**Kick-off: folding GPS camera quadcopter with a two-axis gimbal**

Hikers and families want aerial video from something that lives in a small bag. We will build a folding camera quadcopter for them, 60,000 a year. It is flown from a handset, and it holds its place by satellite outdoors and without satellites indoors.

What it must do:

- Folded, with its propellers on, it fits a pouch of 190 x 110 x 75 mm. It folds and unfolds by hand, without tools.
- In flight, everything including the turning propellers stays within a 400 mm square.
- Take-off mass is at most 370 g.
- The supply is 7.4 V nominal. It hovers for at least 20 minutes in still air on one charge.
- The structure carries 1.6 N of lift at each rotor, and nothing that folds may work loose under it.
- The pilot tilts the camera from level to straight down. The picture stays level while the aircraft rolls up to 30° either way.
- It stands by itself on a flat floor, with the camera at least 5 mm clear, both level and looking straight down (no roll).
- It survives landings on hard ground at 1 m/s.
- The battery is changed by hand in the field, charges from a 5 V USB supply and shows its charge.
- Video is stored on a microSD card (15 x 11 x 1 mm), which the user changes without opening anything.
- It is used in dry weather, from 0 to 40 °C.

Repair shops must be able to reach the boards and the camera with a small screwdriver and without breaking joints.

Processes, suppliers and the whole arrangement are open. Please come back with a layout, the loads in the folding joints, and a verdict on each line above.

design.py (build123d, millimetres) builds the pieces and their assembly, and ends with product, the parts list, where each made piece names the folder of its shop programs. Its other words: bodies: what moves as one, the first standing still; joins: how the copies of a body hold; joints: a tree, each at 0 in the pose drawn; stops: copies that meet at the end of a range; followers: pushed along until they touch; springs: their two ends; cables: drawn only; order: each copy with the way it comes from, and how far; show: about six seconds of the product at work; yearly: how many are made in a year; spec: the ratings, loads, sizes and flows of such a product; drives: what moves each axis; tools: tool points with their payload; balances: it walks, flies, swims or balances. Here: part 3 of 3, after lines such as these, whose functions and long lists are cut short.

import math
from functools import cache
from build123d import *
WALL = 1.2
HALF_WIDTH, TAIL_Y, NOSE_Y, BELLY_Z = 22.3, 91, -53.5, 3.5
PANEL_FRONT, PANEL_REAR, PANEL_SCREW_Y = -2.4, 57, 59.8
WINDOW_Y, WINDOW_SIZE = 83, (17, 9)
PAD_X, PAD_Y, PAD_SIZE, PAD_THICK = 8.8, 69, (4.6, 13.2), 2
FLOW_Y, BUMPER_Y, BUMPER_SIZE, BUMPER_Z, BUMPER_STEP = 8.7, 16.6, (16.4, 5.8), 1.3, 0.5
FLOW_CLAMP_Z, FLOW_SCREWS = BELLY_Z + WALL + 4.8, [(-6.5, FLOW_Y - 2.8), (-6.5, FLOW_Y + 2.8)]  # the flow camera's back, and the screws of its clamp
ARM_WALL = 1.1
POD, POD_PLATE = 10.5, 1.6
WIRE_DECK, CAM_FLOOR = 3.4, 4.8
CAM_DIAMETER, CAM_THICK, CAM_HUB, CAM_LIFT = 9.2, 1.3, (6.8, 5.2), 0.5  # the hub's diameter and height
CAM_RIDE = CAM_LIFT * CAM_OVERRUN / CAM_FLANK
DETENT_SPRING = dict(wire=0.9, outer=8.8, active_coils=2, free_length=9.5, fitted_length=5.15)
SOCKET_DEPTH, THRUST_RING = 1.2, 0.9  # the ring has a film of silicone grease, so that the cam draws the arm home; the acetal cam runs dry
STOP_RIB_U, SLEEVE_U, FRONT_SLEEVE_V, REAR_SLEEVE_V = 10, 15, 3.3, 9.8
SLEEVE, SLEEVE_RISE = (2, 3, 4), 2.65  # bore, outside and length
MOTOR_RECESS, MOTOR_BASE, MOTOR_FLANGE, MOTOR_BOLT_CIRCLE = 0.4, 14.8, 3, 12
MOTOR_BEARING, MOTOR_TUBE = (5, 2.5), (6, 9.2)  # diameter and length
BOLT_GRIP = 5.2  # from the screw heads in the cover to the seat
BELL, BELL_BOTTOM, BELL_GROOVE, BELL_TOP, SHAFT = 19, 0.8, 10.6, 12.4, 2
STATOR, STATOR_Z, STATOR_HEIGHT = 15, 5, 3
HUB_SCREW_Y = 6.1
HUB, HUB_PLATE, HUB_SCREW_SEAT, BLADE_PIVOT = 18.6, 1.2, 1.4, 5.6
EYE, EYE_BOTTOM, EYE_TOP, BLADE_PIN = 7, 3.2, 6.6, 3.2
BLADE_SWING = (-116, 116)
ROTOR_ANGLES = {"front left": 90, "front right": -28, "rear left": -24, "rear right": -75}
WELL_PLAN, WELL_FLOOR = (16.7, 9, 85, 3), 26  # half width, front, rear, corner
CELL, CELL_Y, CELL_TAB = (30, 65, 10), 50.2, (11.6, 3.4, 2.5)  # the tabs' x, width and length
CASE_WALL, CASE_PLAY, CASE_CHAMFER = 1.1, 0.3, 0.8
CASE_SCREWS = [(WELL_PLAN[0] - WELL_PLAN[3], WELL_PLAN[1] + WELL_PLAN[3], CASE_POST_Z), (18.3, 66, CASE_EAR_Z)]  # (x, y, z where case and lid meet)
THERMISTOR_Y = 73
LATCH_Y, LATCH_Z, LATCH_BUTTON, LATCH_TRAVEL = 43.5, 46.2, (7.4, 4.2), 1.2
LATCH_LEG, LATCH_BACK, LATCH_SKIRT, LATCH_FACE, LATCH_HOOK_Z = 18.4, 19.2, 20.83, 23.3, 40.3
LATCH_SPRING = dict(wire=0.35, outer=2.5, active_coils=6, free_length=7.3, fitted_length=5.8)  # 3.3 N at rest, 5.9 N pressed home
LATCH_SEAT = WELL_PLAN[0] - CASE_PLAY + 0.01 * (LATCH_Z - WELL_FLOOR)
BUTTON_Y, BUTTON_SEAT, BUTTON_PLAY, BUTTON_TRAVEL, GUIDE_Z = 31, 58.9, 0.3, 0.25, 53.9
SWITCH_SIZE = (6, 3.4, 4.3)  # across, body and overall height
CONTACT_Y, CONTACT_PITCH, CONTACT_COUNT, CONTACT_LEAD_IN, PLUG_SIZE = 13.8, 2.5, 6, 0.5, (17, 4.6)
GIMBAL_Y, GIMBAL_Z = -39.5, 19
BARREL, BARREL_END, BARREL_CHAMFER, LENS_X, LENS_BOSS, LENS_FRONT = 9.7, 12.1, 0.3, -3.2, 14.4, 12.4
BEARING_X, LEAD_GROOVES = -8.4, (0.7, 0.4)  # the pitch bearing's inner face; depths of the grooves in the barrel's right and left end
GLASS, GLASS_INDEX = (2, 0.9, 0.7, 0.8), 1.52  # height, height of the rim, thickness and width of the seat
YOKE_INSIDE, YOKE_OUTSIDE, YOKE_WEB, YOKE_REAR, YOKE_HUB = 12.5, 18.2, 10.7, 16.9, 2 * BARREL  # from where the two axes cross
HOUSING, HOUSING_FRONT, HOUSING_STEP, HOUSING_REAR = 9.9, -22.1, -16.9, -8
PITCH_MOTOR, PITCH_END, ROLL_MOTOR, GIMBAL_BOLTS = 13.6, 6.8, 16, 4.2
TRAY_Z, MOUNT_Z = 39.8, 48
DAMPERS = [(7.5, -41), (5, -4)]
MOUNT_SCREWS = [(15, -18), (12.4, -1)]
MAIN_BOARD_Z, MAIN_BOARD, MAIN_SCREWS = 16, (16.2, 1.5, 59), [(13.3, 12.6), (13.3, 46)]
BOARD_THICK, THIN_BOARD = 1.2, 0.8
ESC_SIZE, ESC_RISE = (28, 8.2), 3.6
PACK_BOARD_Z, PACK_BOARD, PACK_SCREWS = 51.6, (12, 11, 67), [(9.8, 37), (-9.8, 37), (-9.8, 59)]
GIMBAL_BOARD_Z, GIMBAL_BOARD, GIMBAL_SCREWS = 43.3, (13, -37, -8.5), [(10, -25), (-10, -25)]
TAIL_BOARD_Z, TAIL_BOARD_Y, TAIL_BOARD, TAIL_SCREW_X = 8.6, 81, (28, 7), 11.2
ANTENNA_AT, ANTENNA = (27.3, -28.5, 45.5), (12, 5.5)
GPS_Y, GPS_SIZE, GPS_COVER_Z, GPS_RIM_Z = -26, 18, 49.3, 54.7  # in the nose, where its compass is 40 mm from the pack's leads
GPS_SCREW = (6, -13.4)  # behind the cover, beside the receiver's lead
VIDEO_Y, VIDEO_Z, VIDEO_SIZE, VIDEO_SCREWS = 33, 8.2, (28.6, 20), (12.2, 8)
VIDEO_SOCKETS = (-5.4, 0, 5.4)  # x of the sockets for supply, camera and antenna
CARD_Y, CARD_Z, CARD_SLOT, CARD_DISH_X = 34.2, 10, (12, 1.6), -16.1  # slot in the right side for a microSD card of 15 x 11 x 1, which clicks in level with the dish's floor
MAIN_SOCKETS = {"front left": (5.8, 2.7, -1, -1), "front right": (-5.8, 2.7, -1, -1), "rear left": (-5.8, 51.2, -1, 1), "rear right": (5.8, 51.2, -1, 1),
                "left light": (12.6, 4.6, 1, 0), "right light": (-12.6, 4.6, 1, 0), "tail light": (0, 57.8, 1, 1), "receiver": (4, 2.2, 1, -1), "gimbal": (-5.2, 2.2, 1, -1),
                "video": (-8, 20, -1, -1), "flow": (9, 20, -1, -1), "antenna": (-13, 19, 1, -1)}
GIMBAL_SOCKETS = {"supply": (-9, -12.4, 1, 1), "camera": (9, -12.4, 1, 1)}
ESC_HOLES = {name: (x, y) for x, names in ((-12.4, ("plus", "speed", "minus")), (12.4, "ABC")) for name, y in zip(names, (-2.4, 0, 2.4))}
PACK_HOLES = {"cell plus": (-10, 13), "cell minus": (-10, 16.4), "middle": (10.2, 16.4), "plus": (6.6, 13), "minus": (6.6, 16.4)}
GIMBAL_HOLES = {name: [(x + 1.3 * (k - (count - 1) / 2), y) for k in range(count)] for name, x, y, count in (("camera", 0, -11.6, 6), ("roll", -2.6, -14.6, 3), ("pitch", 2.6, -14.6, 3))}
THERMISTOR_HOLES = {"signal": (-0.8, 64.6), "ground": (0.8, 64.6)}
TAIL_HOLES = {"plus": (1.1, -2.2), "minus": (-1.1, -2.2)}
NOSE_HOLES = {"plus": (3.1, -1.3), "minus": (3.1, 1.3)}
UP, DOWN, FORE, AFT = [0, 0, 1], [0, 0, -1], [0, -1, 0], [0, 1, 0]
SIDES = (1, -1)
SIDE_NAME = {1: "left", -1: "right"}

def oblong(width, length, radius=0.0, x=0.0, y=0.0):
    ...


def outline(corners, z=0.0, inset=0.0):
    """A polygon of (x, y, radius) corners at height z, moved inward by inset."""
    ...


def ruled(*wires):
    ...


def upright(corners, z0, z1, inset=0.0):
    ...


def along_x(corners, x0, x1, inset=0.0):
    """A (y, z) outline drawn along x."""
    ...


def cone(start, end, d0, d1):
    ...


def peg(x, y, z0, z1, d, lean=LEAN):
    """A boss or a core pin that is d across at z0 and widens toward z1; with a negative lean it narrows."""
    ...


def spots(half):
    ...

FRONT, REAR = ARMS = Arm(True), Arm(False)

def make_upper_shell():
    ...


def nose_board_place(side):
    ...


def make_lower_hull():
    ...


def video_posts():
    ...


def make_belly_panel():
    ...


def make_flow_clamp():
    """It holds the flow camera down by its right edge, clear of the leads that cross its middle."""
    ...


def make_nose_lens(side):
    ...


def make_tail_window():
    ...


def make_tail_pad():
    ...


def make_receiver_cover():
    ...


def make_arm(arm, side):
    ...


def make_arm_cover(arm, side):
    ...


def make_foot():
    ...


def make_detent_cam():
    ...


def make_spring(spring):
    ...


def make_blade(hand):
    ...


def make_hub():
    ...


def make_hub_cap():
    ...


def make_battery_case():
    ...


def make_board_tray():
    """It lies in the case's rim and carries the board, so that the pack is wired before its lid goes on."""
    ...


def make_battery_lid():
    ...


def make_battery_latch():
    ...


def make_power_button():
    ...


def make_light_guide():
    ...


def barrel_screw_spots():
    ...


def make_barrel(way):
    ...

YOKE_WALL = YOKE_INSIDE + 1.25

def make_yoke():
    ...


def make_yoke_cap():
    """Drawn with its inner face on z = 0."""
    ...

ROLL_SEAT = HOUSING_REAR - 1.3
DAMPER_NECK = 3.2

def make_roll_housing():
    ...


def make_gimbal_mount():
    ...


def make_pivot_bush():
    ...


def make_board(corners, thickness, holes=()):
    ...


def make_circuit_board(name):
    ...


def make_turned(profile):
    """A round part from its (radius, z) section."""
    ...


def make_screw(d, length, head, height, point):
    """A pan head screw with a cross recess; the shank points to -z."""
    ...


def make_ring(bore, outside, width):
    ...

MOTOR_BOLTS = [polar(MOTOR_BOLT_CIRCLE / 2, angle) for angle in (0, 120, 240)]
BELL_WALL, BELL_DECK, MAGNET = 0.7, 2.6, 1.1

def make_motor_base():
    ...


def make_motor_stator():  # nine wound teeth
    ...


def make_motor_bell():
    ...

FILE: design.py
def make_motor_magnets():  # twelve poles
    outside = BELL / 2 - BELL_WALL
    with BuildPart() as magnets:
        with BuildSketch(Plane.XY.offset(STATOR_Z - 0.5)):
            Circle(outside)
            Circle(outside - MAGNET, mode=Mode.SUBTRACT)
            with PolarLocations(outside - MAGNET, 12):
                Rectangle(1.6, 0.8, mode=Mode.SUBTRACT)
        extrude(amount=STATOR_HEIGHT + 1)
    return magnets.part


PITCH_FACE = YOKE_INSIDE + 0.02
PITCH_LENGTH, ROLL_LENGTH = PITCH_FACE - PITCH_END, ROLL_SEAT - GIMBAL_Y - YOKE_REAR
GIMBAL_FLANGE, WIRE_SLOT, ROLL_SHAFT = 2.4, 0.8, (4, 3)  # the roll shaft is hollow for the camera's leads


def make_gimbal_stator(d, length, shaft, deck):
    r, bore = d / 2 - 1, shaft / 2 + 0.03
    with BuildPart() as stator:
        add(make_turned([(bore, 0), (r, 0), (r, GIMBAL_FLANGE), (r - 0.3, GIMBAL_FLANGE), (r - 0.3, length - deck - 0.3), (bore, length - deck - 0.3)]))
        with Locations((GIMBAL_BOLTS, 0, GIMBAL_FLANGE), (-GIMBAL_BOLTS, 0, GIMBAL_FLANGE)):
            Hole(0.8, GIMBAL_FLANGE)
        add(upright(oblong(1.8, 4, 0, 0, r), 0, WIRE_SLOT), mode=Mode.SUBTRACT)
    return stator.part


def make_pitch_rotor():
    r, top = PITCH_MOTOR / 2, PITCH_LENGTH
    return make_turned([(0, 0.3), (0.75, 0.3), (0.75, top - 0.7), (r - 0.8, top - 0.7), (r - 0.8, WIRE_SLOT), (r, WIRE_SLOT), (r, top), (0, top)])


def make_roll_rotor():
    r, top, (shaft, bore) = ROLL_MOTOR / 2, ROLL_LENGTH, ROLL_SHAFT
    with BuildPart() as rotor:
        add(make_turned([(bore / 2, 0.3), (shaft / 2, 0.3), (shaft / 2, top - GIMBAL_FLANGE), (r - 0.8, top - GIMBAL_FLANGE), (r - 0.8, 2), (r, 2), (r, top), (shaft / 2, top), (shaft / 2, top + 1), (bore / 2, top + 1)]))
        with Locations((0, GIMBAL_BOLTS + 0.3, top), (0, -GIMBAL_BOLTS - 0.3, top)):
            Hole(0.8, GIMBAL_FLANGE)
    return rotor.part


def make_camera():
    """Sensor board, holder and M8 lens, looking along +z from the barrel's axis."""
    with BuildPart() as camera:
        add([upright(oblong(10, 10, 0.5), 2.5, 3.4), upright(oblong(7.2, 7.2, 0.8), 3.4, 6.3)])
        add(make_turned([(0, 6.3), (4, 6.3), (4, LENS_FRONT - 1.1), (3, LENS_FRONT - 1.1), (1.6, LENS_FRONT - 2), (0, LENS_FRONT - 1.7)]))
    return camera.part


def make_cover_glass():
    """A dome without power: its inner face follows the outer one, and a flat rim seats it."""
    r, (height, rim, thick, seat) = LENS_BOSS / 2 - 1, GLASS
    inner = (r ** 2 + (height - rim) ** 2) / (2 * (height - rim)) - thick * (1 - 1 / GLASS_INDEX)
    edge = (r - seat, height - thick - inner + math.sqrt(inner ** 2 - (r - seat) ** 2))
    with BuildPart() as glass:
        with BuildSketch(Plane.XZ):
            with BuildLine():
                Polyline(edge, (r - seat, 0), (r, 0), (r, rim))
                TangentArc((0, height), (r, rim), tangent=(1, 0))
                Line((0, height), (0, height - thick))
                TangentArc((0, height - thick), edge, tangent=(1, 0))
            make_face()
        revolve(axis=Axis.Z)
    return glass.part


def make_damper():
    span, neck = MOUNT_Z - TRAY_Z, DAMPER_NECK / 2
    half = [(neck - 0.3, -1.4), (neck + 0.6, -0.4), (neck + 0.6, 0), (neck, 0), (neck, WALL), (neck + 0.7, WALL), (neck + 0.7, WALL + 0.8), (neck + 1.3, WALL + 2.4)]
    bore = [(neck + 0.7, WALL + 2.6), (neck - 0.7, WALL + 0.6), (neck - 0.8, -1.4)]
    flip = lambda points: [(r, span + WALL - z) for r, z in reversed(points)]
    return make_turned([*half, *flip(half), *flip(bore), *bore])


def make_cell():
    width, length, thick = CELL
    with BuildPart() as cell:
        Box(width, length, thick, align=(Align.CENTER, Align.CENTER, Align.MIN))
        fillet(cell.edges().filter_by(Axis.Y), 2)
        x, tab_width, reach = CELL_TAB
        with Locations((x, -(length + reach) / 2, thick / 2), (-x, -(length + reach) / 2, thick / 2)):
            Box(tab_width, reach, 0.2)
    return cell.part


BLADE_CONTACT, PLUG_HEIGHT, SOCKET_HEIGHT = (0.6, 2.6, 6.5), WELL_FLOOR - MAIN_BOARD_Z - BOARD_THICK, 7


def make_battery_plug():
    thick, width, height = BLADE_CONTACT
    with BuildPart() as plug:
        Box(*PLUG_SIZE, PLUG_HEIGHT, align=(Align.CENTER, Align.CENTER, Align.MIN))
        blade, tip = oblong(thick, width), PLUG_HEIGHT + height
        with GridLocations(CONTACT_PITCH, 0, CONTACT_COUNT, 1):
            add(ruled(outline(blade, PLUG_HEIGHT), outline(blade, tip - 0.6), outline(oblong(thick / 3, width - 1.2), tip)))
    return plug.part


def make_battery_socket():
    slot = oblong(BLADE_CONTACT[0] + 0.04, BLADE_CONTACT[1] + 0.4)
    with BuildPart() as socket:
        Box(*PLUG_SIZE, SOCKET_HEIGHT, align=(Align.CENTER, Align.CENTER, Align.MIN))
        with GridLocations(CONTACT_PITCH, 0, CONTACT_COUNT, 1):
            add(ruled(outline(slot, 0, -CONTACT_LEAD_IN), outline(slot, 0.9), outline(slot, 6)), mode=Mode.SUBTRACT)
    return socket.part


def make_thermistor():
    with BuildPart() as bead:
        Box(2, 4, 1, align=(Align.CENTER, Align.CENTER, Align.MIN))
        fillet(bead.edges().filter_by(Axis.Z), 0.6)
    return bead.part


def make_switch_body():
    across, height, _ = SWITCH_SIZE
    with BuildPart() as body:
        Box(across, across, height, align=(Align.CENTER, Align.CENTER, Align.MIN))
        with Locations((0, 0, height)):
            Hole(1.78, 1 + BUTTON_TRAVEL)
    return body.part


def make_switch_plunger():
    return make_turned([(0, SWITCH_SIZE[1] - 1), (1.75, SWITCH_SIZE[1] - 1), (1.75, SWITCH_SIZE[2]), (0, SWITCH_SIZE[2])])


def make_receiver():
    with BuildPart() as receiver:
        add([upright(oblong(GPS_SIZE, GPS_SIZE, 0.4), 0, 2.2), upright(oblong(15, 15, 1.5), 2.2, 6), peg(1, 1, 6, 6.3, 2, -0.5)])
    return receiver.part


def make_video_module():
    with BuildPart() as module:
        add(make_board(oblong(*VIDEO_SIZE, 1.5), 1, [(x, y - VIDEO_Y) for x, y in video_posts()]))
        # Screening can, and a push-push holder for the microSD card with its mouth at the right edge
        edge, y, z = -VIDEO_SIZE[0] / 2, CARD_Y - VIDEO_Y, CARD_Z - VIDEO_Z
        add([upright(oblong(12.4, 10.4, 0.8, 7, 0.4), 1, 3), upright(oblong(14, 13.6, 0, edge + 7, y), 1, 2.7)])
        add(along_x(oblong(11.2, 1.1, 0, y, z), edge, edge + 13.4), mode=Mode.SUBTRACT)
        add([upright(oblong(4.6, 3.6, 0, x, 2 - VIDEO_SIZE[1] / 2), 1, 3) for x in VIDEO_SOCKETS])
    return module.part


def make_flow_camera():
    with BuildPart() as camera:
        add([upright(oblong(8.2, 8.2), 0, 3.6), peg(0, 0, 0, -1.2, 5.2, 0)])
        add(cone((0, 0, -1.2), (0, 0, -0.7), 3.6, 1.6), mode=Mode.SUBTRACT)
    return camera.part


def make_antenna():
    with BuildPart() as antenna:
        Box(0.6, *ANTENNA)
    return antenna.part


# Where the copies stand

CORNERS = [(arm, side) for arm in ARMS for side in SIDES]
FROM_BELOW = Rot(180, 0, 0)
GIMBAL = Pos(0, GIMBAL_Y, GIMBAL_Z)


def corner_name(arm, side):
    return f"{arm.name} {SIDE_NAME[side]}"


def hand_of(arm, side):
    """1 for a rotor that turns counter-clockwise, seen from above."""
    return side if arm.front else -side


def rotor_place(arm, side):
    return Pos(arm.motor(side).position) * Rot(0, 0, ROTOR_ANGLES[corner_name(arm, side)])


def hub_place(arm, side):
    return rotor_place(arm, side) * Pos(0, 0, BELL_TOP)


def blade_places(hand):
    return [hub_place(*c) * Rot(0, 0, turn) * Pos(BLADE_PIVOT, 0, 0) for c in CORNERS if hand_of(*c) == hand for turn in (0, 180)]


def cam_place(arm, side, rise=0.0):
    return Pos(side * arm.pivot[0], arm.pivot[1], arm.root + CAM_FLOOR + CAM_RIDE + rise)


def facing(origin, z_dir, x_dir=None):
    return Plane(origin, x_dir=x_dir, z_dir=z_dir).location


LATCH_PLACES = [Pos(0, 0, 0), Pos(0, 2 * LATCH_Y, 0) * Rot(0, 0, 180)]
PITCH_PLACE = GIMBAL * facing((PITCH_FACE, 0, 0), (-1, 0, 0), (0, 0, 1))
ROLL_PLACE = facing((0, ROLL_SEAT, GIMBAL_Z), (0, -1, 0), (1, 0, 0))
BEARING_PLACE = GIMBAL * facing((BEARING_X, 0, 0), (-1, 0, 0))
SWITCH_PLACE = Pos(0, BUTTON_Y, PACK_BOARD_Z + BOARD_THICK)
TAIL_BOARD_PLACE = Pos(0, TAIL_BOARD_Y, TAIL_BOARD_Z + THIN_BOARD) * Rot(0, 180, 0)


def esc_place(arm, side):
    return arm.place(side) * Pos(arm.vents, side * arm.v, arm.bottom + ESC_RISE + THIN_BOARD) * FROM_BELOW


if __name__ == "__main__":
    screw_17x10, screw_17x6 = (make_screw(1.7, length, 3.2, 1.4, True) for length in (10, 6))
    screw_14x6, screw_14x5, screw_14x4 = (make_screw(1.4, length, 2.7, 1.15, True) for length in (6, 5, 4))
    screw_m16x8, screw_m16x4, screw_m16x3 = (make_screw(1.6, length, 3.2, 1.3, False) for length in (8, 4, 3))
    screw_m2x4 = make_screw(2, 4, 4, 1.6, False)
    pad, foot, cam, hub, hub_cap = make_tail_pad(), make_foot(), make_detent_cam(), make_hub(), make_hub_cap()
    blade_ccw, blade_cw = make_blade(1), make_blade(-1)
    detent_spring, latch_spring, latch = make_spring(DETENT_SPRING), make_spring(LATCH_SPRING), make_battery_latch()
    motor_base, motor_stator, motor_bell, motor_magnets = make_motor_base(), make_motor_stator(), make_motor_bell(), make_motor_magnets()
    motor_bearing = make_ring(SHAFT + 0.04, *MOTOR_BEARING)
    sleeve = make_ring(*SLEEVE)
    speed_board, nose_board = make_circuit_board("speed"), make_circuit_board("nose")
    yoke_cap, damper, cell, antenna = make_yoke_cap(), make_damper(), make_cell(), make_antenna()

    assembly = Compound(children=[
        Location() * make_lower_hull(),  # Lower hull-1
        Location() * make_upper_shell(),  # Upper shell-1
        Location() * make_belly_panel(),  # Belly panel-1
        Location() * make_nose_lens(1),  # Left nose lens-1
        Location() * make_nose_lens(-1),  # Right nose lens-1
        Pos(0, WINDOW_Y, BELLY_Z) * make_tail_window(),  # Tail window-1
        *[Pos(side * PAD_X, PAD_Y, 0) * pad for side in SIDES],  # Tail pad
        Pos(0, 0, MAIN_BOARD_Z) * make_circuit_board("main"),  # Flight controller-1
        Pos(0, CONTACT_Y, MAIN_BOARD_Z + BOARD_THICK) * make_battery_plug(),  # Battery plug-1
        TAIL_BOARD_PLACE * make_circuit_board("tail"),  # Landing light board-1

        *[nose_board_place(side) * nose_board for side in SIDES],  # Nose light board
        *[Pos(side * ANTENNA_AT[0], *ANTENNA_AT[1:]) * antenna for side in SIDES],  # Antenna
        Pos(0, GPS_Y, GPS_COVER_Z) * make_receiver_cover(),  # Receiver cover-1
        Pos(0, GPS_Y, GPS_COVER_Z + 1) * make_receiver(),  # Satellite receiver-1
        Pos(0, VIDEO_Y, VIDEO_Z) * make_video_module(),  # Video module-1
        Pos(0, FLOW_Y, BELLY_Z + WALL + 1.2) * make_flow_camera(),  # Flow camera-1
        Location() * make_flow_clamp(),  # Flow clamp-1
        *[Pos(side * arm.pivot[0], arm.pivot[1], arm.root - SOCKET_DEPTH - WALL) * FROM_BELOW * screw_17x10 for arm, side in CORNERS],  # Hinge screw
        *[Pos(x, y, MAIN_BOARD_Z + BOARD_THICK) * screw_14x6 for x, y in spots(MAIN_SCREWS)],  # Controller screw
        Pos(0, PANEL_SCREW_Y, BELLY_Z + 1.5) * FROM_BELOW * screw_14x6,  # Panel screw-1
        *[Pos(side * TAIL_SCREW_X, TAIL_BOARD_Y, TAIL_BOARD_Z + THIN_BOARD) * screw_14x4 for side in SIDES],  # Board screw
        *[Pos(x, y, VIDEO_Z + 1) * screw_14x4 for x, y in video_posts()[:2]],  # Board screw
        *[Pos(x, y, GIMBAL_BOARD_Z + THIN_BOARD) * screw_14x4 for x, y in GIMBAL_SCREWS],  # Board screw
        *[Pos(x, y, PACK_BOARD_Z + BOARD_THICK) * screw_14x4 for x, y in PACK_SCREWS],  # Board screw
        *[Pos(x, y, FLOW_CLAMP_Z + WALL) * screw_14x4 for x, y in FLOW_SCREWS],  # Board screw
        *[Pos(x, y, GPS_RIM_Z - WALL) * FROM_BELOW * screw_14x4 for x, y in spots([GPS_SCREW])],  # Board screw

        FRONT.place(1) * make_arm(FRONT, 1),  # Front left arm-1
        FRONT.place(-1) * make_arm(FRONT, -1),  # Front right arm-1
        REAR.place(1) * make_arm(REAR, 1),  # Rear left arm-1
        REAR.place(-1) * make_arm(REAR, -1),  # Rear right arm-1
        FRONT.place(1) * make_arm_cover(FRONT, 1),  # Front left cover-1
        FRONT.place(-1) * make_arm_cover(FRONT, -1),  # Front right cover-1
        REAR.place(1) * make_arm_cover(REAR, 1),  # Rear left cover-1
        REAR.place(-1) * make_arm_cover(REAR, -1),  # Rear right cover-1
        *[FRONT.place(side) * Pos(FRONT.u, 0, 0) * foot for side in SIDES],  # Foot
        *[cam_place(*corner) * cam for corner in CORNERS],  # Detent cam
        *[cam_place(*corner, CAM_THICK) * detent_spring for corner in CORNERS],  # Detent spring
        *[arm.place(side) * facing((SLEEVE_U - SLEEVE[2] / 2, side * arm.sleeve[1], arm.sleeve[2]), (1, 0, 0)) * sleeve for arm, side in CORNERS],  # Wire sleeve
        *[esc_place(*corner) * speed_board for corner in CORNERS],  # Speed controller
        *[arm.place(side) * Pos(u, side * arm.v, arm.bottom + 1.5) * FROM_BELOW * screw_14x6 for arm, side in CORNERS for u in arm.screws],  # Cover screw
        *[arm.motor(side) * motor_base for arm, side in CORNERS],  # Motor base
        *[arm.motor(side) * motor_stator for arm, side in CORNERS],  # Motor stator
        *[arm.motor(side) * Pos(0, 0, z) * motor_bearing for arm, side in CORNERS for z in (0.7, MOTOR_TUBE[1] - MOTOR_BEARING[1])],  # Motor bearing
        *[rotor_place(*corner) * motor_bell for corner in CORNERS],  # Motor bell
        *[rotor_place(*corner) * motor_magnets for corner in CORNERS],  # Motor magnets
        *[arm.motor(side) * Pos(*MOTOR_BOLTS[0], MOTOR_RECESS - POD_PLATE) * FROM_BELOW * screw_m16x4 for arm, side in CORNERS],  # Short motor screw
        *[arm.motor(side) * Pos(x, y, -BOLT_GRIP) * FROM_BELOW * screw_m16x8 for arm, side in CORNERS for x, y in MOTOR_BOLTS[1:]],  # Long motor screw

        *[hub_place(*corner) * hub for corner in CORNERS],  # Hub
        *[hub_place(*corner) * hub_cap for corner in CORNERS],  # Hub cap
        *[place * blade_ccw for place in blade_places(1)],  # Blade A
        *[place * blade_cw for place in blade_places(-1)],  # Blade B
        *[hub_place(*corner) * Pos(x, 0, 1.4) * FROM_BELOW * screw_14x5 for corner in CORNERS for x in (BLADE_PIVOT, -BLADE_PIVOT)],  # Blade screw
        *[hub_place(*corner) * Pos(0, y, HUB_SCREW_SEAT) * screw_m2x4 for corner in CORNERS for y in (HUB_SCREW_Y, -HUB_SCREW_Y)],  # Hub screw

        Location() * make_battery_case(),  # Battery case-1
        Location() * make_battery_lid(),  # Battery lid-1
        *[Pos(0, CELL_Y, WELL_FLOOR + CASE_WALL + k * CELL[2]) * cell for k in range(2)],  # Cell
        Pos(0, CONTACT_Y, WELL_FLOOR + CASE_WALL) * make_battery_socket(),  # Battery socket-1
        Pos(0, THERMISTOR_Y, WELL_FLOOR + CASE_WALL + 2 * CELL[2]) * make_thermistor(),  # Cell thermistor-1
        Location() * make_board_tray(),  # Board tray-1
        *[Pos(side * x, y, z - WALL) * FROM_BELOW * screw_14x4 for x, y, z in CASE_SCREWS for side in SIDES],  # Pack screw
        Pos(0, 0, PACK_BOARD_Z) * make_circuit_board("battery"),  # Battery board-1
        SWITCH_PLACE * make_switch_body(),  # Power switch-1
        SWITCH_PLACE * make_switch_plunger(),  # Switch plunger-1
        Location() * make_power_button(),  # Power button-1
        Location() * make_light_guide(),  # Light guide-1
        *[place * latch for place in LATCH_PLACES],  # Battery latch
        *[place * facing((LATCH_SEAT, LATCH_Y, LATCH_Z), (1, 0, 0)) * latch_spring for place in LATCH_PLACES],  # Latch spring

        Pos(0, 0, MOUNT_Z) * make_gimbal_mount(),  # Gimbal mount-1
        *[Pos(x, y, MOUNT_Z) * FROM_BELOW * screw_17x6 for x, y in spots(MOUNT_SCREWS)],  # Mount screw
        *[Pos(x, y, TRAY_Z) * damper for x, y in spots(DAMPERS)],  # Damper
        Location() * make_roll_housing(),  # Roll housing-1
        Pos(0, 0, GIMBAL_BOARD_Z) * make_circuit_board("gimbal"),  # Gimbal board-1
        ROLL_PLACE * make_gimbal_stator(ROLL_MOTOR, ROLL_LENGTH, ROLL_SHAFT[0], GIMBAL_FLANGE),  # Roll stator-1
        ROLL_PLACE * make_roll_rotor(),  # Roll rotor-1
        GIMBAL * make_yoke(),  # Yoke-1
        *[GIMBAL * facing((side * YOKE_OUTSIDE, 0, 0), (side, 0, 0), (0, 1, 0)) * yoke_cap for side in SIDES],  # Yoke cap
        PITCH_PLACE * make_gimbal_stator(PITCH_MOTOR, PITCH_LENGTH, 1.5, 0.7),  # Pitch stator-1
        PITCH_PLACE * make_pitch_rotor(),  # Pitch rotor-1
        BEARING_PLACE * make_pivot_bush(),  # Pivot bush-1
        BEARING_PLACE * make_ring(3, 4.3, 3),  # Pitch bearing inner-1
        BEARING_PLACE * make_ring(4.36, 7, 3),  # Pitch bearing outer-1
        GIMBAL * make_barrel(-1),  # Barrel front-1
        GIMBAL * make_barrel(1),  # Barrel rear-1
        GIMBAL * facing((LENS_X, 0, 0), (0, -1, 0), (1, 0, 0)) * make_camera(),  # Camera-1
        GIMBAL * facing((LENS_X, 1 - LENS_FRONT, 0), (0, -1, 0)) * make_cover_glass(),  # Cover glass-1
        *[GIMBAL * facing((x, 1.4, z), (0, 1, 0)) * screw_14x6 for x, z in barrel_screw_spots()],  # Barrel screw
        *[facing((x, HOUSING_REAR, GIMBAL_Z), (0, 1, 0)) * screw_m16x3 for x in (GIMBAL_BOLTS, -GIMBAL_BOLTS)],  # Gimbal motor screw
        *[GIMBAL * facing((0, YOKE_REAR - WALL, way * (GIMBAL_BOLTS + 0.3)), (0, -1, 0)) * screw_m16x3 for way in SIDES],  # Gimbal motor screw
        *[GIMBAL * facing((YOKE_WALL, 0, way * GIMBAL_BOLTS), (1, 0, 0)) * screw_m16x3 for way in SIDES],  # Gimbal motor screw
    ])


# The product

GREY, BLACK, SMOKE = "#c9cacc plastic", "#1b1b1d plastic", "#26282c plastic"
OUTRUNNER = "brushless outrunner motor 1503 1700 KV 7.4 V 30 W"
ROLL_UNIT, PITCH_UNIT = "brushless gimbal motor 1306 hollow shaft 7.4 V 2 W", "brushless gimbal motor 1102 7.4 V 1.5 W"
TACTILE = "tactile switch 6 x 6 x 4.3"
FULL_THRUST = 1.6  # newtons a rotor: twice the hover's


def made(name, material, finish, **more):
    return {name: {"folder": name.lower().replace(" ", "_"), "material": material, "finish": finish, **more}}


def bought(name, sold_as, finish, material=None, grams=None, **more):
    return {name: {"bought": sold_as, "finish": finish, **({"material": material, "grams": grams} if grams else {}), **more}}


def tapped(d, pitch, places, z0, z1):
    return [{"male": False, "d": d, "pitch": pitch, "from": [x, y, z0], "to": [x, y, z1]} for x, y in places]


def copies(name, *numbers):
    return [f"{name}-{n}" for n in numbers]


def put(names, way=None, travel=12):
    return {"put": [names] if isinstance(names, str) else names, **({"from": list(way), "travel": travel} if way else {})}


def gathered(*entries):
    return {name: entry for some in entries for name, entry in some.items()}


GIMBAL_THREADS = tapped(1.6, 0.35, [(GIMBAL_BOLTS, 0), (-GIMBAL_BOLTS, 0)], 0, GIMBAL_FLANGE)
PIECES = gathered(
    *(made(name, "ABS", GREY) for name in ("Lower hull", "Upper shell", "Belly panel", "Battery lid", "Battery case", "Board tray", "Power button", "Flow clamp")),
    *(made(f"{corner_name(*corner).capitalize()} {part}", "PC-ABS", GREY) for corner in CORNERS for part in ("arm", "cover")),
    *(made(name, "PC", SMOKE) for name in ("Left nose lens", "Right nose lens", "Light guide")),
    made("Tail window", "PC", "clear"),
    *(made(name, "rubber", "black rubber") for name in ("Tail pad", "Foot")),
    *(made(name, "PA6-GF30", "#2c2c2e plastic") for name in ("Hub", "Hub cap", "Blade A", "Blade B")),
    *(made(name, "PC-ABS", BLACK) for name in ("Receiver cover", "Gimbal mount", "Roll housing", "Yoke", "Yoke cap", "Barrel front", "Barrel rear")),
    made("Detent cam", "acetal (POM)", "white plastic"), made("Battery latch", "acetal (POM)", GREY),
    made("Detent spring", "spring steel", "steel"), made("Latch spring", "stainless steel 304", "stainless steel"),
    made("Pivot bush", "brass C360", "brass"),
    *(made(name, "FR4", "green plastic") for name in ("Flight controller", "Speed controller", "Battery board", "Gimbal board", "Landing light board", "Nose light board")),
    bought("Motor base", OUTRUNNER, "aluminium", "aluminium", 1.5, threads=tapped(1.6, 0.35, MOTOR_BOLTS, 0, MOTOR_FLANGE)),
    bought("Motor stator", OUTRUNNER, "copper", "copper", 3.4),
    bought("Motor bearing", OUTRUNNER, "steel", "steel", 0.2),
    bought("Motor bell", OUTRUNNER, "aluminium", "aluminium", 3.6, threads=tapped(2, 0.4, [(0, HUB_SCREW_Y), (0, -HUB_SCREW_Y)], BELL_TOP, BELL_TOP - BELL_DECK)),
    bought("Motor magnets", OUTRUNNER, "nickel", "steel", 1.3),
    bought("Roll stator", ROLL_UNIT, "black paint", "aluminium", 4, threads=GIMBAL_THREADS),
    bought("Roll rotor", ROLL_UNIT, "blackened steel", "steel", 3, threads=tapped(1.6, 0.35, [(0, GIMBAL_BOLTS + 0.3), (0, -GIMBAL_BOLTS - 0.3)], ROLL_LENGTH, ROLL_LENGTH - GIMBAL_FLANGE)),
    bought("Pitch stator", PITCH_UNIT, "black paint", "aluminium", 1.9, threads=GIMBAL_THREADS),
    bought("Pitch rotor", PITCH_UNIT, "blackened steel", "steel", 1.4),
    *(bought(name, "BEARING 683", "steel") for name in ("Pitch bearing inner", "Pitch bearing outer")),
    bought("Camera", "camera module 10 x 10 with M8 120 degree lens and inertial sensor 3.3 V 0.4 W", "#15203a plastic", "plastic", 1.6),
    bought("Cover glass", "coated glass dome window 12.4 x 2", "clear", "glass", 0.25),
    bought("Damper", "silicone gimbal damping ball 6 x 11", "black rubber", "silicone", 0.15),
    bought("Wire sleeve", "neoprene cable sleeve 2 x 3 x 4", "black rubber", "rubber", 0.02),
    bought("Cell", "lithium polymer pouch cell 103065 3.7 V 2200 mAh 10C", "aluminium", "aluminium", 42),
    bought("Battery plug", "battery blade connector plug 6 pin 2.5 mm pitch 7 A a pin", BLACK, "brass", 1.4),
    bought("Battery socket", "battery blade connector socket 6 pin 2.5 mm pitch 7 A a pin", BLACK, "brass", 1.1),
    bought("Cell thermistor", "NTC thermistor 100k with leads", BLACK, "plastic", 0.05),
    bought("Power switch", TACTILE, BLACK, "plastic", 0.2), bought("Switch plunger", TACTILE, BLACK, "plastic", 0.03),
    bought("Satellite receiver", "GPS receiver module 18 x 18 with patch antenna and compass 3.3 V 0.15 W", "#d9b9a0 plastic", "ceramic", 5),
    bought("Video module", "5 GHz Wi-Fi video module with microSD holder 5 V 1.5 W", "#1d4f8c plastic", "FR4", 4),
    bought("Flow camera", "optical flow camera module 8 x 8 3.3 V 0.15 W", BLACK, "plastic", 0.4),
    bought("Antenna", "2.4 and 5 GHz board antenna 12 x 5.5", BLACK, "FR4", 0.15),
    # The M1.6 and M2 screws come with a patch of thread lock
    *(bought(name, size, "blackened steel") for name, size in (
        ("Hinge screw", "TAPPING 1.7x10"), ("Mount screw", "TAPPING 1.7x6"), ("Controller screw", "TAPPING 1.4x6"), ("Panel screw", "TAPPING 1.4x6"), ("Cover screw", "TAPPING 1.4x6"),
        ("Barrel screw", "TAPPING 1.4x6"), ("Blade screw", "TAPPING 1.4x5"), ("Board screw", "TAPPING 1.4x4"), ("Pack screw", "TAPPING 1.4x4"), ("Short motor screw", "ISO7045 M1.6x4"),
        ("Long motor screw", "ISO7045 M1.6x8"), ("Gimbal motor screw", "ISO7045 M1.6x3"), ("Hub screw", "ISO7045 M2x4"))))

PACK = ["Battery case-1", "Battery lid-1", "Cell-1", "Cell-2", "Cell thermistor-1", "Battery socket-1", "Board tray-1", "Battery board-1", "Power switch-1", "Light guide-1",
        *copies("Board screw", 7, 8, 9), *copies("Pack screw", 1, 2, 3, 4), *copies("Latch spring", 1, 2)]
BODIES = {
    "frame": ["Lower hull-1", "Upper shell-1"],
    "yoke": ["Yoke-1", "Roll rotor-1", "Pitch stator-1", "Pivot bush-1", "Pitch bearing inner-1", *copies("Yoke cap", 1, 2), *copies("Gimbal motor screw", 3, 4, 5, 6)],
    "camera": ["Barrel front-1", "Barrel rear-1", "Camera-1", "Cover glass-1", "Pitch rotor-1", "Pitch bearing outer-1", *copies("Barrel screw", 1, 2)],
    "battery": PACK, "left latch": ["Battery latch-1"], "right latch": ["Battery latch-2"],
    "power button": ["Power button-1", "Switch plunger-1"],  # the button lies loose on the plunger, captive under the lid; they move as one
}
JOINS = [
    *([name, "Lower hull-1", "glue"] for name in ("Left nose lens-1", "Right nose lens-1", "Tail window-1", *copies("Tail pad", 1, 2), *copies("Nose light board", 1, 2), *copies("Antenna", 1, 2))),
    ["Belly panel-1", "Lower hull-1", "snap"], ["Flow camera-1", "Belly panel-1", "rests"], ["Battery plug-1", "Flight controller-1", "solder"],
    ["Satellite receiver-1", "Receiver cover-1", "rests"],  # captive under the roof's ribs, as the flow camera is under its clamp
    ["Cell-1", "Battery case-1", "glue"], ["Cell-2", "Cell-1", "glue"], ["Cell thermistor-1", "Cell-2", "glue"],  # by double-sided tape
    ["Battery socket-1", "Battery case-1", "glue"], ["Board tray-1", "Battery case-1", "glue"],
    ["Power switch-1", "Battery board-1", "solder"], ["Light guide-1", "Battery lid-1", "glue"], ["Power button-1", "Switch plunger-1", "rests"],
    *([name, plate, "snap"] for name in copies("Damper", 1, 2, 3, 4) for plate in ("Gimbal mount-1", "Roll housing-1")),  # their soft heads are pulled through the holes
    *([name, "Yoke-1", "glue"] for name in (*copies("Yoke cap", 1, 2), "Pivot bush-1")), ["Pitch bearing inner-1", "Pivot bush-1", "glue"],
    *([name, "Barrel front-1", "glue"] for name in ("Camera-1", "Cover glass-1", "Pitch rotor-1", "Pitch bearing outer-1")),
]
JOINTS = [
    # The gimbal's board keeps it within these ranges; the pilot commands the camera from level to straight down
    {"name": "gimbal roll", "type": "hinge", "on": "frame", "moves": "yoke", "at": [0, GIMBAL_Y + YOKE_REAR, GIMBAL_Z], "axis": AFT, "range": [-35, 35]},
    {"name": "gimbal pitch", "type": "hinge", "on": "yoke", "moves": "camera", "at": [0, GIMBAL_Y, GIMBAL_Z], "axis": [1, 0, 0], "range": [-70, 100]},
    {"name": "battery", "type": "slide", "on": "frame", "moves": "battery", "at": [0, CELL_Y, WELL_FLOOR], "axis": UP, "range": [0, 35], "comes_out": True,
     "after": {"left latch": LATCH_TRAVEL, "right latch": LATCH_TRAVEL}, "holds_by": ["Battery latch-1", "Upper shell-1"]},
    *({"name": f"{SIDE_NAME[side]} latch", "type": "slide", "on": "battery", "moves": f"{SIDE_NAME[side]} latch", "at": [side * LATCH_BACK, LATCH_Y, LATCH_Z], "axis": [-side, 0, 0],
       "range": [0, LATCH_TRAVEL]} for side in SIDES),
    {"name": "power button", "type": "slide", "on": "battery", "moves": "power button", "at": [0, BUTTON_Y, BUTTON_SEAT], "axis": DOWN, "range": [0, BUTTON_TRAVEL],
     "holds_by": ["Switch plunger-1", "Power switch-1"]},
]
SPRINGS = [{"copy": f"Latch spring-{k}", "from": ["battery", [side * LATCH_SEAT, LATCH_Y, LATCH_Z]],
            "to": [f"{SIDE_NAME[side]} latch", [side * (LATCH_SEAT + LATCH_SPRING["fitted_length"]), LATCH_Y, LATCH_Z]]} for k, side in enumerate(SIDES, 1)]
DRIVES = [
    {"joint": "gimbal roll", "by": ["Roll stator-1", "Roll rotor-1"], "rated": 0.004, "peak": 0.008, "speed": 200},
    {"joint": "gimbal pitch", "by": ["Pitch stator-1", "Pitch rotor-1"], "rated": 0.002, "peak": 0.004, "speed": 200},
]
FOLLOWERS, STOPS, ARM_STEPS, PROPELLER_STEPS = [], [], [], []
STOWED = {True: (90, 90, -90), False: (90, 82, -100)}  # front or rear: the hub's angle to the arm and its blades' swing, for folding


def stowed(arm, side):
    """The joint values that lay a propeller's blades back along its arm."""
    name, (turn, first, second) = corner_name(arm, side), STOWED[arm.front]
    hub_angle = 90 - side * (90 - arm.angle) + side * turn
    rotor = (hand_of(arm, side) * (hub_angle - ROTOR_ANGLES[name]) + 180) % 360 - 180
    return {f"{name} rotor": rotor, f"{name} blade 1": side * hand_of(arm, side) * first, f"{name} blade 2": side * hand_of(arm, side) * second}


def folded(arm, side):
    return {**stowed(arm, side), f"{corner_name(arm, side)} fold": abs(arm.fold)}


for k, (arm, side) in enumerate(CORNERS, 1):
    name, hand, two = corner_name(arm, side), hand_of(arm, side), (2 * k - 1, 2 * k)
    shell, cover, pivot = f"{name.capitalize()} arm-1", f"{name.capitalize()} cover-1", list(cam_place(arm, side).position)
    motor = [f"Motor base-{k}", f"Motor stator-{k}", *copies("Motor bearing", *two)]
    bell = [f"Motor bell-{k}", f"Motor magnets-{k}"]
    blades = copies("Blade A" if hand > 0 else "Blade B", *((1, 2) if arm.front else (3, 4)))
    feet = [f"Foot-{k}"] * arm.front
    BODIES[f"{name} arm"] = [shell, cover, *feet, f"Speed controller-{k}", f"Wire sleeve-{k}", *motor, f"Short motor screw-{k}", *copies("Long motor screw", *two), *copies("Cover screw", *two)]
    BODIES[f"{name} rotor"] = [*bell, f"Hub-{k}", f"Hub cap-{k}", *copies("Blade screw", *two), *copies("Hub screw", *two)]
    BODIES[f"{name} cam"] = [f"Detent cam-{k}"]
    JOINS += [[f"Wire sleeve-{k}", shell, "glue"], *([foot, cover, "glue"] for foot in feet)]
    JOINTS += [
        # The cam holds the arm in its two end positions only, and between them it drags
        {"name": f"{name} fold", "type": "hinge", "on": "frame", "moves": f"{name} arm", "at": pivot, "axis": [0, 0, side * math.copysign(1, arm.fold)], "range": [0, abs(arm.fold)],
         "after": {**(folded(REAR, side) if arm.front else {}), **stowed(arm, side)}, "holds_by": [f"Detent cam-{k}", shell]},
        {"name": f"{name} cam", "type": "slide", "on": "frame", "moves": f"{name} cam", "at": pivot, "axis": UP, "range": [0, CAM_LIFT - CAM_RIDE]},
        {"name": f"{name} rotor", "type": "hinge", "on": f"{name} arm", "moves": f"{name} rotor", "at": list(arm.motor(side).position), "axis": [0, 0, hand]},
    ]
    for n, blade in enumerate(blades, 1):
        BODIES[f"{name} blade {n}"] = [blade]
        at = hub_place(arm, side) * Pos(BLADE_PIVOT * (3 - 2 * n), 0, EYE_BOTTOM)
        JOINTS.append({"name": f"{name} blade {n}", "type": "hinge", "on": f"{name} rotor", "moves": f"{name} blade {n}", "at": list(at.position), "axis": [0, 0, hand], "range": list(BLADE_SWING), "holds_by": "load"})
    FOLLOWERS.append({"joint": f"{name} cam", "between": [f"Detent cam-{k}", shell], "toward": -1})
    STOPS += [{"joint": f"{name} fold", "at": at, "between": [shell, "Lower hull-1"]} for at in (0, abs(arm.fold))]
    SPRINGS.append({"copy": f"Detent spring-{k}", "from": [f"{name} cam", list(cam_place(arm, side, CAM_THICK).position)], "to": ["frame", list(cam_place(arm, side, CAM_THICK + DETENT_SPRING["fitted_length"]).position)]})
    # 5.6 mN m an ampere: 2.7 A lasting, 3.5 A peak; 10,000 rpm under load
    DRIVES.append({"joint": f"{name} rotor", "by": [f"Motor stator-{k}", f"Motor magnets-{k}"], "rated": 0.015, "peak": 0.019, "speed": 60000})
    ARM_STEPS += [{"group": f"{name} arm", "steps": [
        put(shell), put(motor + bell, UP), put(f"Short motor screw-{k}", DOWN), put([f"Speed controller-{k}", f"Wire sleeve-{k}"], DOWN), put(cover, DOWN),
        put([*copies("Long motor screw", *two), *copies("Cover screw", *two)], DOWN), *(put(foot, DOWN) for foot in feet)]}, put(f"@{name} arm", DOWN, 30)]
    PROPELLER_STEPS += [{"group": f"{name} propeller", "steps": [put(f"Hub cap-{k}"), put(blades, DOWN), put(f"Hub-{k}", DOWN), put(copies("Blade screw", *two), DOWN)]},
                        put(f"@{name} propeller", UP), put(copies("Hub screw", *two), UP)]

# Each latch goes into the lid with its spring in its pocket, pressed back against the lid's tongue until the button snaps into its window
LATCH_STEPS = [step for k, side in enumerate(SIDES, 1) for step in (
    {"group": f"{SIDE_NAME[side]} latch", "steps": [put(f"Battery latch-{k}"), put(f"Latch spring-{k}", [-side, 0, 0])]},
    {"put": [f"@{SIDE_NAME[side]} latch"], "path": [[-side * (LATCH_FACE - LATCH_SKIRT + 0.05), 0, 0], [0, 0, -15]]})]
# The upper shell lies on its back, so that springs, cams and arms stay on its posts until the hull, with its four rings greased, closes over them.
# The looms and the receiver's lead are then plugged in through the open belly, and the leads of gimbal and belly panel before these go to their seats.
ORDER = [
    put("Upper shell-1"), put("Satellite receiver-1", DOWN, 50), put("Receiver cover-1", DOWN, 50), put(copies("Board screw", 12, 13), DOWN, 50),
    put(copies("Detent spring", 1, 2, 3, 4), DOWN, 25), put(copies("Detent cam", 1, 2, 3, 4), DOWN, 25), *ARM_STEPS,
    {"group": "hull", "steps": [
        put("Lower hull-1"), put("Tail window-1", UP, 60), put(copies("Tail pad", 1, 2), DOWN), put("Landing light board-1", UP, 60), put(copies("Board screw", 1, 2), UP, 60),
        put(["Left nose lens-1", "Right nose lens-1", *copies("Nose light board", 1, 2), *copies("Antenna", 1, 2)], UP, 20),
        {"group": "controller", "steps": [put("Flight controller-1"), put("Battery plug-1", UP)]}, put("@controller", UP, 50), put(copies("Controller screw", 1, 2, 3, 4), UP, 50)]},
    put("@hull", DOWN, 60), put(copies("Hinge screw", 1, 2, 3, 4), DOWN, 45),
    {"group": "gimbal", "steps": [
        put("Roll housing-1"), put(["Roll stator-1", "Roll rotor-1"], FORE, 45), put(copies("Gimbal motor screw", 1, 2), AFT, 15),
        put("Yoke-1", FORE, 45), put(copies("Gimbal motor screw", 3, 4), FORE, 35),
        {"group": "camera", "steps": [
            put("Barrel front-1"), put("Cover glass-1", FORE), put("Camera-1", AFT, 15), put(["Pitch stator-1", "Pitch rotor-1"], AFT), put(["Pitch bearing inner-1", "Pitch bearing outer-1"], AFT),
            put("Barrel rear-1", AFT), put(copies("Barrel screw", 1, 2), AFT, 20)]},
        put("@camera", FORE, 25), put(copies("Gimbal motor screw", 5, 6), [1, 0, 0]), put("Pivot bush-1", [-1, 0, 0]), put("Yoke cap-1", [1, 0, 0]), put("Yoke cap-2", [-1, 0, 0]),
        put("Gimbal board-1", UP), put(copies("Board screw", 5, 6), UP), put(copies("Damper", 1, 2, 3, 4), UP), put("Gimbal mount-1", UP)]},
    put("@gimbal", DOWN, 60), put(copies("Mount screw", 1, 2, 3, 4), DOWN, 60),
    {"group": "belly", "steps": [put("Belly panel-1"), put(["Flow camera-1", "Video module-1"], UP), put("Flow clamp-1", UP), put(copies("Board screw", 3, 4, 10, 11), UP)]}, put("@belly", DOWN, 20), put("Panel screw-1", DOWN),
    *PROPELLER_STEPS,
    {"group": "battery", "steps": [
        put("Battery lid-1"), put(["Power button-1", "Light guide-1"], DOWN, 25),
        *LATCH_STEPS,
        # All of the pack's wires are soldered in this open group, and none goes to the lid
        {"group": "cells", "steps": [
            put("Battery case-1"), put("Battery socket-1", UP, 30), put("Cell-1", UP, 30), put("Cell-2", UP, 30), put(["Cell thermistor-1", "Board tray-1"], UP),
            {"group": "battery board", "steps": [put("Battery board-1"), put(["Power switch-1", "Switch plunger-1"], UP)]}, put("@battery board", UP), put(copies("Board screw", 7, 8, 9), UP)]},
        put("@cells", DOWN, 35), put(copies("Pack screw", 1, 2, 3, 4), DOWN, 25)]},
    put("@battery", UP, 40),
]


def spin(turns):
    return {f"{corner_name(*corner)} rotor": 360 * turns for corner in CORNERS}


def swing(arm, share):
    return {f"{corner_name(arm, side)} fold": share * abs(arm.fold) for side in SIDES}


PACKED = gathered(*(stowed(*corner) for corner in CORNERS))
PACKED_BLADES = {joint: angle for joint, angle in PACKED.items() if "blade" in joint}
SHOW = [
    {"move": spin(1), "seconds": 0.5},
    {"move": {**spin(4), "gimbal pitch": 90}, "seconds": 0.9, "steady": True},
    {"move": {**spin(7), "gimbal pitch": 0, "gimbal roll": 25}, "seconds": 0.9, "steady": True},
    {"move": {**spin(9), "gimbal roll": -25}, "seconds": 0.6, "steady": True},
    {"move": {**{rotor: angle + PACKED[rotor] for rotor, angle in spin(10).items()}, "gimbal roll": 0}, "seconds": 0.6},
    {"move": PACKED_BLADES, "seconds": 0.4},
    *({"move": swing(arm, share), "seconds": 0.6} for arm, share in ((REAR, 1), (FRONT, 1), (FRONT, 0), (REAR, 0))),
    {"move": dict.fromkeys(PACKED_BLADES, 0), "seconds": 0.3},
]


# Wiring

RED, DARK, WHITE, BLUE = "#c0281e plastic", "black rubber", "white plastic", "#2050b0 plastic"
ARM_WIRE, THIN_WIRE, SIGNAL_WIRE, GIMBAL_WIRE, CELL_WIRE = 1, 0.8, 0.7, 0.4, 1.8  # the arms' wires are 24 AWG with thin PTFE insulation
CAMERA_LEAD, RECEIVER_LEAD = 1, 1.2  # six cores each


def on(body, *points):
    return [(body, Vector(point)) for point in points]


def in_body(side, *points):
    return on("frame", *((side * x, y, z) for x, y, z in points))


def laid(corners, widest):
    """Places and headings along (body, point) corners, each rounded as widely as its neighbours allow."""
    points = [point for _, point in corners]
    ways = [(b - a).normalized() for a, b in zip(points, points[1:])]
    tans = [0, *(math.tan(math.radians(a.get_angle(b)) / 2) + 1e-6 for a, b in zip(ways, ways[1:])), 0]
    radii = [(b - a).length / (ta + tb or 1) for a, b, ta, tb in zip(points, points[1:], tans, tans[1:])]
    through = [(*corners[0], ways[0])]
    for k, (body, point) in enumerate(corners[1:-1], 1):
        radius, come, go = min(radii[k - 1], radii[k], widest), ways[k - 1], ways[k]
        crown = point + (go - come).normalized() * radius * (math.hypot(1, tans[k]) - 1) if tans[k] > 0.4 else None
        arc = [(point - come * radius * tans[k], come), (crown, (come + go).normalized()), (point + go * radius * tans[k], go)]
        through += [(body, at, way) for at, way in arc if at is not None and min((at - through[-1][1]).length, (at - points[-1]).length) > 0.4]
    return [*through, (*corners[-1], ways[-1])]


def lead(d, finish, *runs, widest=15):
    """A wire along runs of corners; from one run to the next it hangs free."""
    return {"d": d, "finish": finish, "through": [[body, [round(v, 3) for v in at], [round(v, 4) for v in way]] for run in runs for body, at, way in laid(run, widest)]}


def beside(corners, reach, degrees):
    """The corners of one wire of a bundle."""
    points, across, shifted = [point for _, point in corners], Vector(0, 0, 1), []
    for k, (body, point) in enumerate(corners):
        way = sum(((b - a).normalized() for a, b in zip(points[max(k - 1, 0):k + 1], points[max(k - 1, 0) + 1:k + 2])), Vector()).normalized()
        across = (across - way * across.dot(way)).normalized()
        shifted.append((body, point + across.rotate(Axis((0, 0, 0), way), degrees) * reach))
    return shifted


def into(socket, approach, aside=0.0, height=3.0):
    """The last two corners of a lead that is plugged into a socket of the flight controller or the gimbal's board."""
    (x, y, face, way), z, thick = (MAIN_SOCKETS[socket], MAIN_BOARD_Z, BOARD_THICK) if socket in MAIN_SOCKETS else (GIMBAL_SOCKETS[socket], GIMBAL_BOARD_Z, THIN_BOARD)
    mouth = Vector(x + aside, y, z + thick * (face > 0) + face * (height / 2 if way else 4.25))
    return on("frame", mouth + (Vector(0, way, 0) if way else Vector(0, 0, face)) * approach, mouth)


def into_video(k, approach):
    mouth = Vector(VIDEO_SOCKETS[k], VIDEO_Y - VIDEO_SIZE[1] / 2 + 0.2, VIDEO_Z + 2)
    return on("frame", mouth - Vector(0, approach, 0), mouth)


def arm_leads(arm, side):
    """Supply and speed signal from the flight controller through the hinge, and the motor's three phases."""
    name, channel, board = corner_name(arm, side), arm.root + (ARM_WALL + WIRE_DECK) / 2, arm.bottom + ESC_RISE + THIN_BOARD
    in_arm = lambda *points: on(f"{name} arm", *(arm.point(side, *point) for point in points))
    _, v, z = arm.sleeve
    # The loom leaves the root along its wall and hangs free for 25 mm, so that folding swings it and bends it round no edge. The rear looms cross, one over the other
    if arm.front:
        held = in_arm((39, 3.4, board + 2), (29, 3.4, board + 1), (20, v, z), (11, v, z), (4.5, 3.6, channel), (0.1, 3.45, channel), (-1.05, 4, channel))
        beyond = in_body(side, (9.6, -4.6, 25), (9.2, -4.6, 20.5))
    else:
        held = in_arm((23, 10, z + 0.3), (18.5, v, z), (12.6, v, z), (7.6, 9.9, channel), (-2.6, 2.9, channel), (-3.85, -0.4, channel), (-3, -2.6, channel), (-3.42, -4.25, channel))
        beyond = in_body(side, *((x, 60.3 + 0.7 * side, 13.8 + 1.1 * side) for x in (0.5, -0.6)))
    leads = []
    for k, (hole, finish) in enumerate((("plus", RED), ("speed", WHITE), ("minus", DARK))):
        u, v = arm.vents + ESC_HOLES[hole][0], arm.v - side * ESC_HOLES[hole][1]
        wire, plug = beside(held + beyond, 0.59, 120 * (1 - k)), into(name, 6.8 if arm.front else 8.6 + 0.7 * side, 1.5 * (k - 1) * MAIN_SOCKETS[name][3], 2)
        leads.append(lead(ARM_WIRE, finish, in_arm((u, v, board), (u - 2.2, v, board + 2.6)) + wire[:len(held)], wire[len(held):] + plug))
    for hole, finish in (("A", RED), ("B", DARK), ("C", BLUE)):
        u, shift = arm.vents + ESC_HOLES[hole][0], -side * ESC_HOLES[hole][1]
        v, close, past, rise = arm.v + shift, arm.v + 0.42 * shift, arm.v + (3 if shift > 0 else -3), 0 if shift else 1
        boss, drop = arm.screws[1], arm.u - 5.6
        way = [(drop, close, arm.seat + STATOR_Z - 1.1), (drop, close, arm.seat - 3.3 - 0.8 * (not arm.front)), (drop - 7, close, arm.seat - 3.3)]
        if arm.front:
            way += [(boss + 1.5, past, board + rise), (boss - 5, past, board + 1 + rise)]
        else:
            way += [(boss + 11, v, board + 0.1 + 0.8 * rise), (boss + 2.5, past, board + 2 + rise), (boss - 2, past, board + 2.4 + rise)]
        leads.append(lead(ARM_WIRE, finish, in_arm(*way, (u + 2, v, board + 2.6), (u, v, board))))
    return leads


def light_leads():
    """The nose lights' leads lie along the hull's wall, under the front looms. Plus goes to pin 1, on the +x side of all three sockets, so the tail light's wires cross."""
    leads = []
    for k, (hole, finish) in enumerate((("plus", RED), ("minus", DARK))):
        pin = 0.5 - k
        for side in SIDES:
            start = on("frame", *((nose_board_place(side) * Pos(*NOSE_HOLES[hole], -back)).position for back in (0, 3.5)))
            way = in_body(side, (19, -21, 39.8 + 0.8 * k), (19.2, -14, 36.4 + 0.8 * k), (18.2, -7, 29.8 + 0.8 * k), (17.2, 1 + k, 27 + 0.8 * k))
            leads.append(lead(SIGNAL_WIRE, finish, start + way + into(f"{SIDE_NAME[side]} light", 5.2 + k, pin)))
        start = (TAIL_BOARD_PLACE * Pos(*TAIL_HOLES[hole], 0)).position
        leads.append(lead(SIGNAL_WIRE, finish, on("frame", start, start + Vector(0, 0, 7.5 + 3.5 * k)) + into("tail light", 8, pin)))
    return leads

def gimbal_leads():
    """Camera and motors come with bare ends, which are threaded through the joints and soldered into the gimbal's board; only its two leads to the body have plugs."""
    about = lambda body, *points: on(body, *((GIMBAL * Pos(point)).position for point in points))
    web, arm, behind = YOKE_WEB + 2.1, YOKE_OUTSIDE - 0.8, HOUSING_REAR + 3.4
    up_to = lambda x, y, approach: on("frame", (x, y, GIMBAL_BOARD_Z - approach), (x, y, GIMBAL_BOARD_Z))
    from_shaft = lambda x: on("frame", (x, behind, GIMBAL_Z), (x, behind, GIMBAL_Z + 9), (x, HOUSING_REAR - 1.5, GIMBAL_Z + 15))
    camera = about("camera", (LENS_X + 3, -2.5, 0), (LENS_X - 1, 0, 0)) + about("yoke", (-arm, 0, 0), (-arm, web, 0), (-0.45, web, 0)) + from_shaft(-0.45)
    pitch = about("yoke", (PITCH_FACE - WIRE_SLOT, 4.35, 0), (arm - 1.5, 4.35, 0), (arm - 1.5, web, 0), (0.7, web, 0)) + from_shaft(0.7)
    roll = on("frame", (0, ROLL_SEAT - WIRE_SLOT, GIMBAL_Z + 5.45), (0, HOUSING_REAR + 2.1, GIMBAL_Z + 5.45), (-1.7, HOUSING_REAR + 2.1, GIMBAL_Z + 10), (-1.7, HOUSING_REAR - 2.5, GIMBAL_Z + 14))
    return [
        lead(CAMERA_LEAD, DARK, camera + up_to(*GIMBAL_HOLES["camera"][2], 5), widest=3.2),
        *(lead(GIMBAL_WIRE, finish, beside(way, 0.24, 120 * (k - 1)) + up_to(*GIMBAL_HOLES[motor][k], 4), widest=3.2)
          for motor, way in (("pitch", pitch), ("roll", roll)) for k, finish in enumerate((RED, DARK, BLUE))),
        # Both are long enough to be plugged in while the gimbal hangs outside its bay, and they leave it free on its dampers
        lead(1, RED, into("supply", 18)[::-1] + on("frame", (-4.6, 5.6, 27), (-4.6, -5.6, 27)) + into("gimbal", 7.8)),
        lead(THIN_WIRE, DARK, into("camera", 18)[::-1] + on("frame", (8.6, 5.6, 24), (1.4, -1.4, 24), (0.6, -1.4, 11)) + into_video(1, 6)),
    ]


def module_leads():
    """The leads of the modules on the belly panel lie in loops, and let it hang 25 mm below its seat for plugging."""
    (x, y, z), flow = ANTENNA_AT, BELLY_Z + WALL + 4
    from_antenna = lambda side: in_body(side, (x - 0.3, y + 3, z - 2), (20.6, -18, 40), (19.6, -13.5, 34.6), (17, -9, 28))
    loop = lambda side: in_body(side, (10, 15, 6.3), (10, 2, 6.3), (10, 2, 12), (9.4, 11, 12))
    return [
        lead(RECEIVER_LEAD, DARK, on("frame", (0, GPS_Y + GPS_SIZE / 2, GPS_COVER_Z + 2), (0, 5.6, GPS_COVER_Z + 2), (4, 5.6, 27), (4, -5.6, 27)) + into("receiver", 7.8), widest=5),
        lead(THIN_WIRE, RED, into_video(0, 4)[::-1] + loop(-1) + into("video", 3)),
        lead(THIN_WIRE, WHITE, on("frame", (1.8, FLOW_Y + 4.1, flow), (3, FLOW_Y + 12, flow - 2), (10, FLOW_Y + 12, 6.3)) + loop(1)[1:] + into("flow", 3, 0, 1.75)),
        lead(THIN_WIRE, DARK, from_antenna(1) + on("frame", (17, 9, 25), (17, 9, 19.4), (15.4, -4, 19.4), (14, -4, 10.6), (6.4, -1.5, 10.6)) + into_video(2, 8)),
        lead(THIN_WIRE, DARK, from_antenna(-1) + on("frame", (-16.6, 1, 22.5), (-15.8, 9, 20.5)) + into("antenna", 4, 0, 4)),
    ]


def battery_leads():
    """Plus comes down on the right and minus on the left, so that their field cancels that of the cells' leads."""
    x, y, floor = CELL_TAB[0], CELL_Y - (CELL[1] + CELL_TAB[2]) / 2, WELL_FLOOR + CASE_WALL
    lower, upper, socket, bead = floor + CELL[2] / 2 + 0.1, floor + 1.5 * CELL[2] + 0.1, floor + SOCKET_HEIGHT, floor + 2 * CELL[2] + 0.5
    up_to = lambda hole, approach: [(*PACK_HOLES[hole], PACK_BOARD_Z - approach), (*PACK_HOLES[hole], PACK_BOARD_Z)]
    from_socket = lambda pins: [(pins * CONTACT_PITCH, CONTACT_Y, socket), (pins * CONTACT_PITCH, CONTACT_Y, socket + 4)]
    from_bead = lambda u, v: [(u / 2, THERMISTOR_Y - 2, bead), (u, v, bead), (u, v, PACK_BOARD_Z)]
    return [lead(d, finish, on("battery", *way)) for d, finish, way in (
        (CELL_WIRE, BLUE, [(x, y, lower), (x, y, upper - 0.2)]), (THIN_WIRE, BLUE, [(PACK_HOLES["middle"][0], y, upper), *up_to("middle", 4)]),
        (CELL_WIRE, DARK, [(-x, y, upper), *up_to("cell minus", 4)]), (CELL_WIRE, RED, [(-x, y - 0.5, lower), *up_to("cell plus", 11)]),
        (CELL_WIRE, RED, [*from_socket(-1.5), *up_to("plus", 4)]), (CELL_WIRE, DARK, [*from_socket(1.5), *up_to("minus", 4)]),
        *((GIMBAL_WIRE, WHITE, from_bead(*hole)) for hole in THERMISTOR_HOLES.values()))]


# Rails
#   7.4 V, 5 A in hover and 15 A at most: two cells in series, through the battery board's 20 A fuse, protection and power switch, and three blades a pole, to the flight controller
#   5 V, 0.9 A: step-down converter on the flight controller, for the video module, the lights and the 3.3 V regulator
#   3.3 V, 0.2 A: regulator on the flight controller, for its own chips, the satellite receiver and the flow camera
#   3.3 V, 0.15 A: step-down converter on the gimbal's board, for the camera (0.12 A) and the board's processor
#   5 V, 1.5 A: micro USB socket on the battery board, with a TVS array on its data lines, for its step-up charger, which reads the thermistor on the upper cell
# Drivers and inputs
#   rotor motors, 3.5 A peak: a sensorless speed controller in each arm, which switches off when the back EMF shows a stall;
#     three phase wires, and 7.4 V, ground and speed signal through the hinge to a 3.5 A plug
#   roll and pitch motors, 0.5 A peak: two three-phase bridges on the gimbal's board, fed with 7.4 V and a serial line; the pitch wires run through the hollow roll shaft.
#     There are no encoders: the camera's inertial sensor closes both loops, and the yoke's two pins keep it from winding its leads up when the power is off
#   camera: supply, inertial sensor and video pair in one lead through pivot bush and roll shaft to the gimbal's board, and the video pair on from there to the video module
#   satellite receiver with compass, flow camera, video module and lights: one lead each to the flight controller; one antenna each for handset and video
#     No lead fits a socket with another supply: JST SH with 2 pins for the lights, 4 for the gimbal, 5 for the video module and 6 for the receiver, and JST SUR for the flow camera
#   stop: the handset stops the motors through the flight controller; the power button opens the battery's power switch and cuts every drive
CABLES = [*(wire for corner in CORNERS for wire in arm_leads(*corner)), *light_leads(), *gimbal_leads(), *module_leads(), *battery_leads()]

product = {
    "name": "Folding camera quadcopter",
    "yearly": 60000,
    "pieces": PIECES,
    "bodies": BODIES,
    "joins": JOINS,
    "joints": JOINTS,
    "stops": STOPS,
    "followers": FOLLOWERS,
    "springs": SPRINGS,
    "drives": DRIVES,
    "tools": [{"on": "Cover glass-1", "at": [LENS_X, GIMBAL_Y - LENS_FRONT, GIMBAL_Z], "payload_kg": 0}],
    "balances": True,
    "cables": CABLES,
    "order": ORDER,
    "show": SHOW,
    "spec": {"grams": 330, "volts": 7.4, "loads": [{"on": f"Motor base-{k}", "newtons": FULL_THRUST, "way": UP} for k in range(1, 5)]},
}
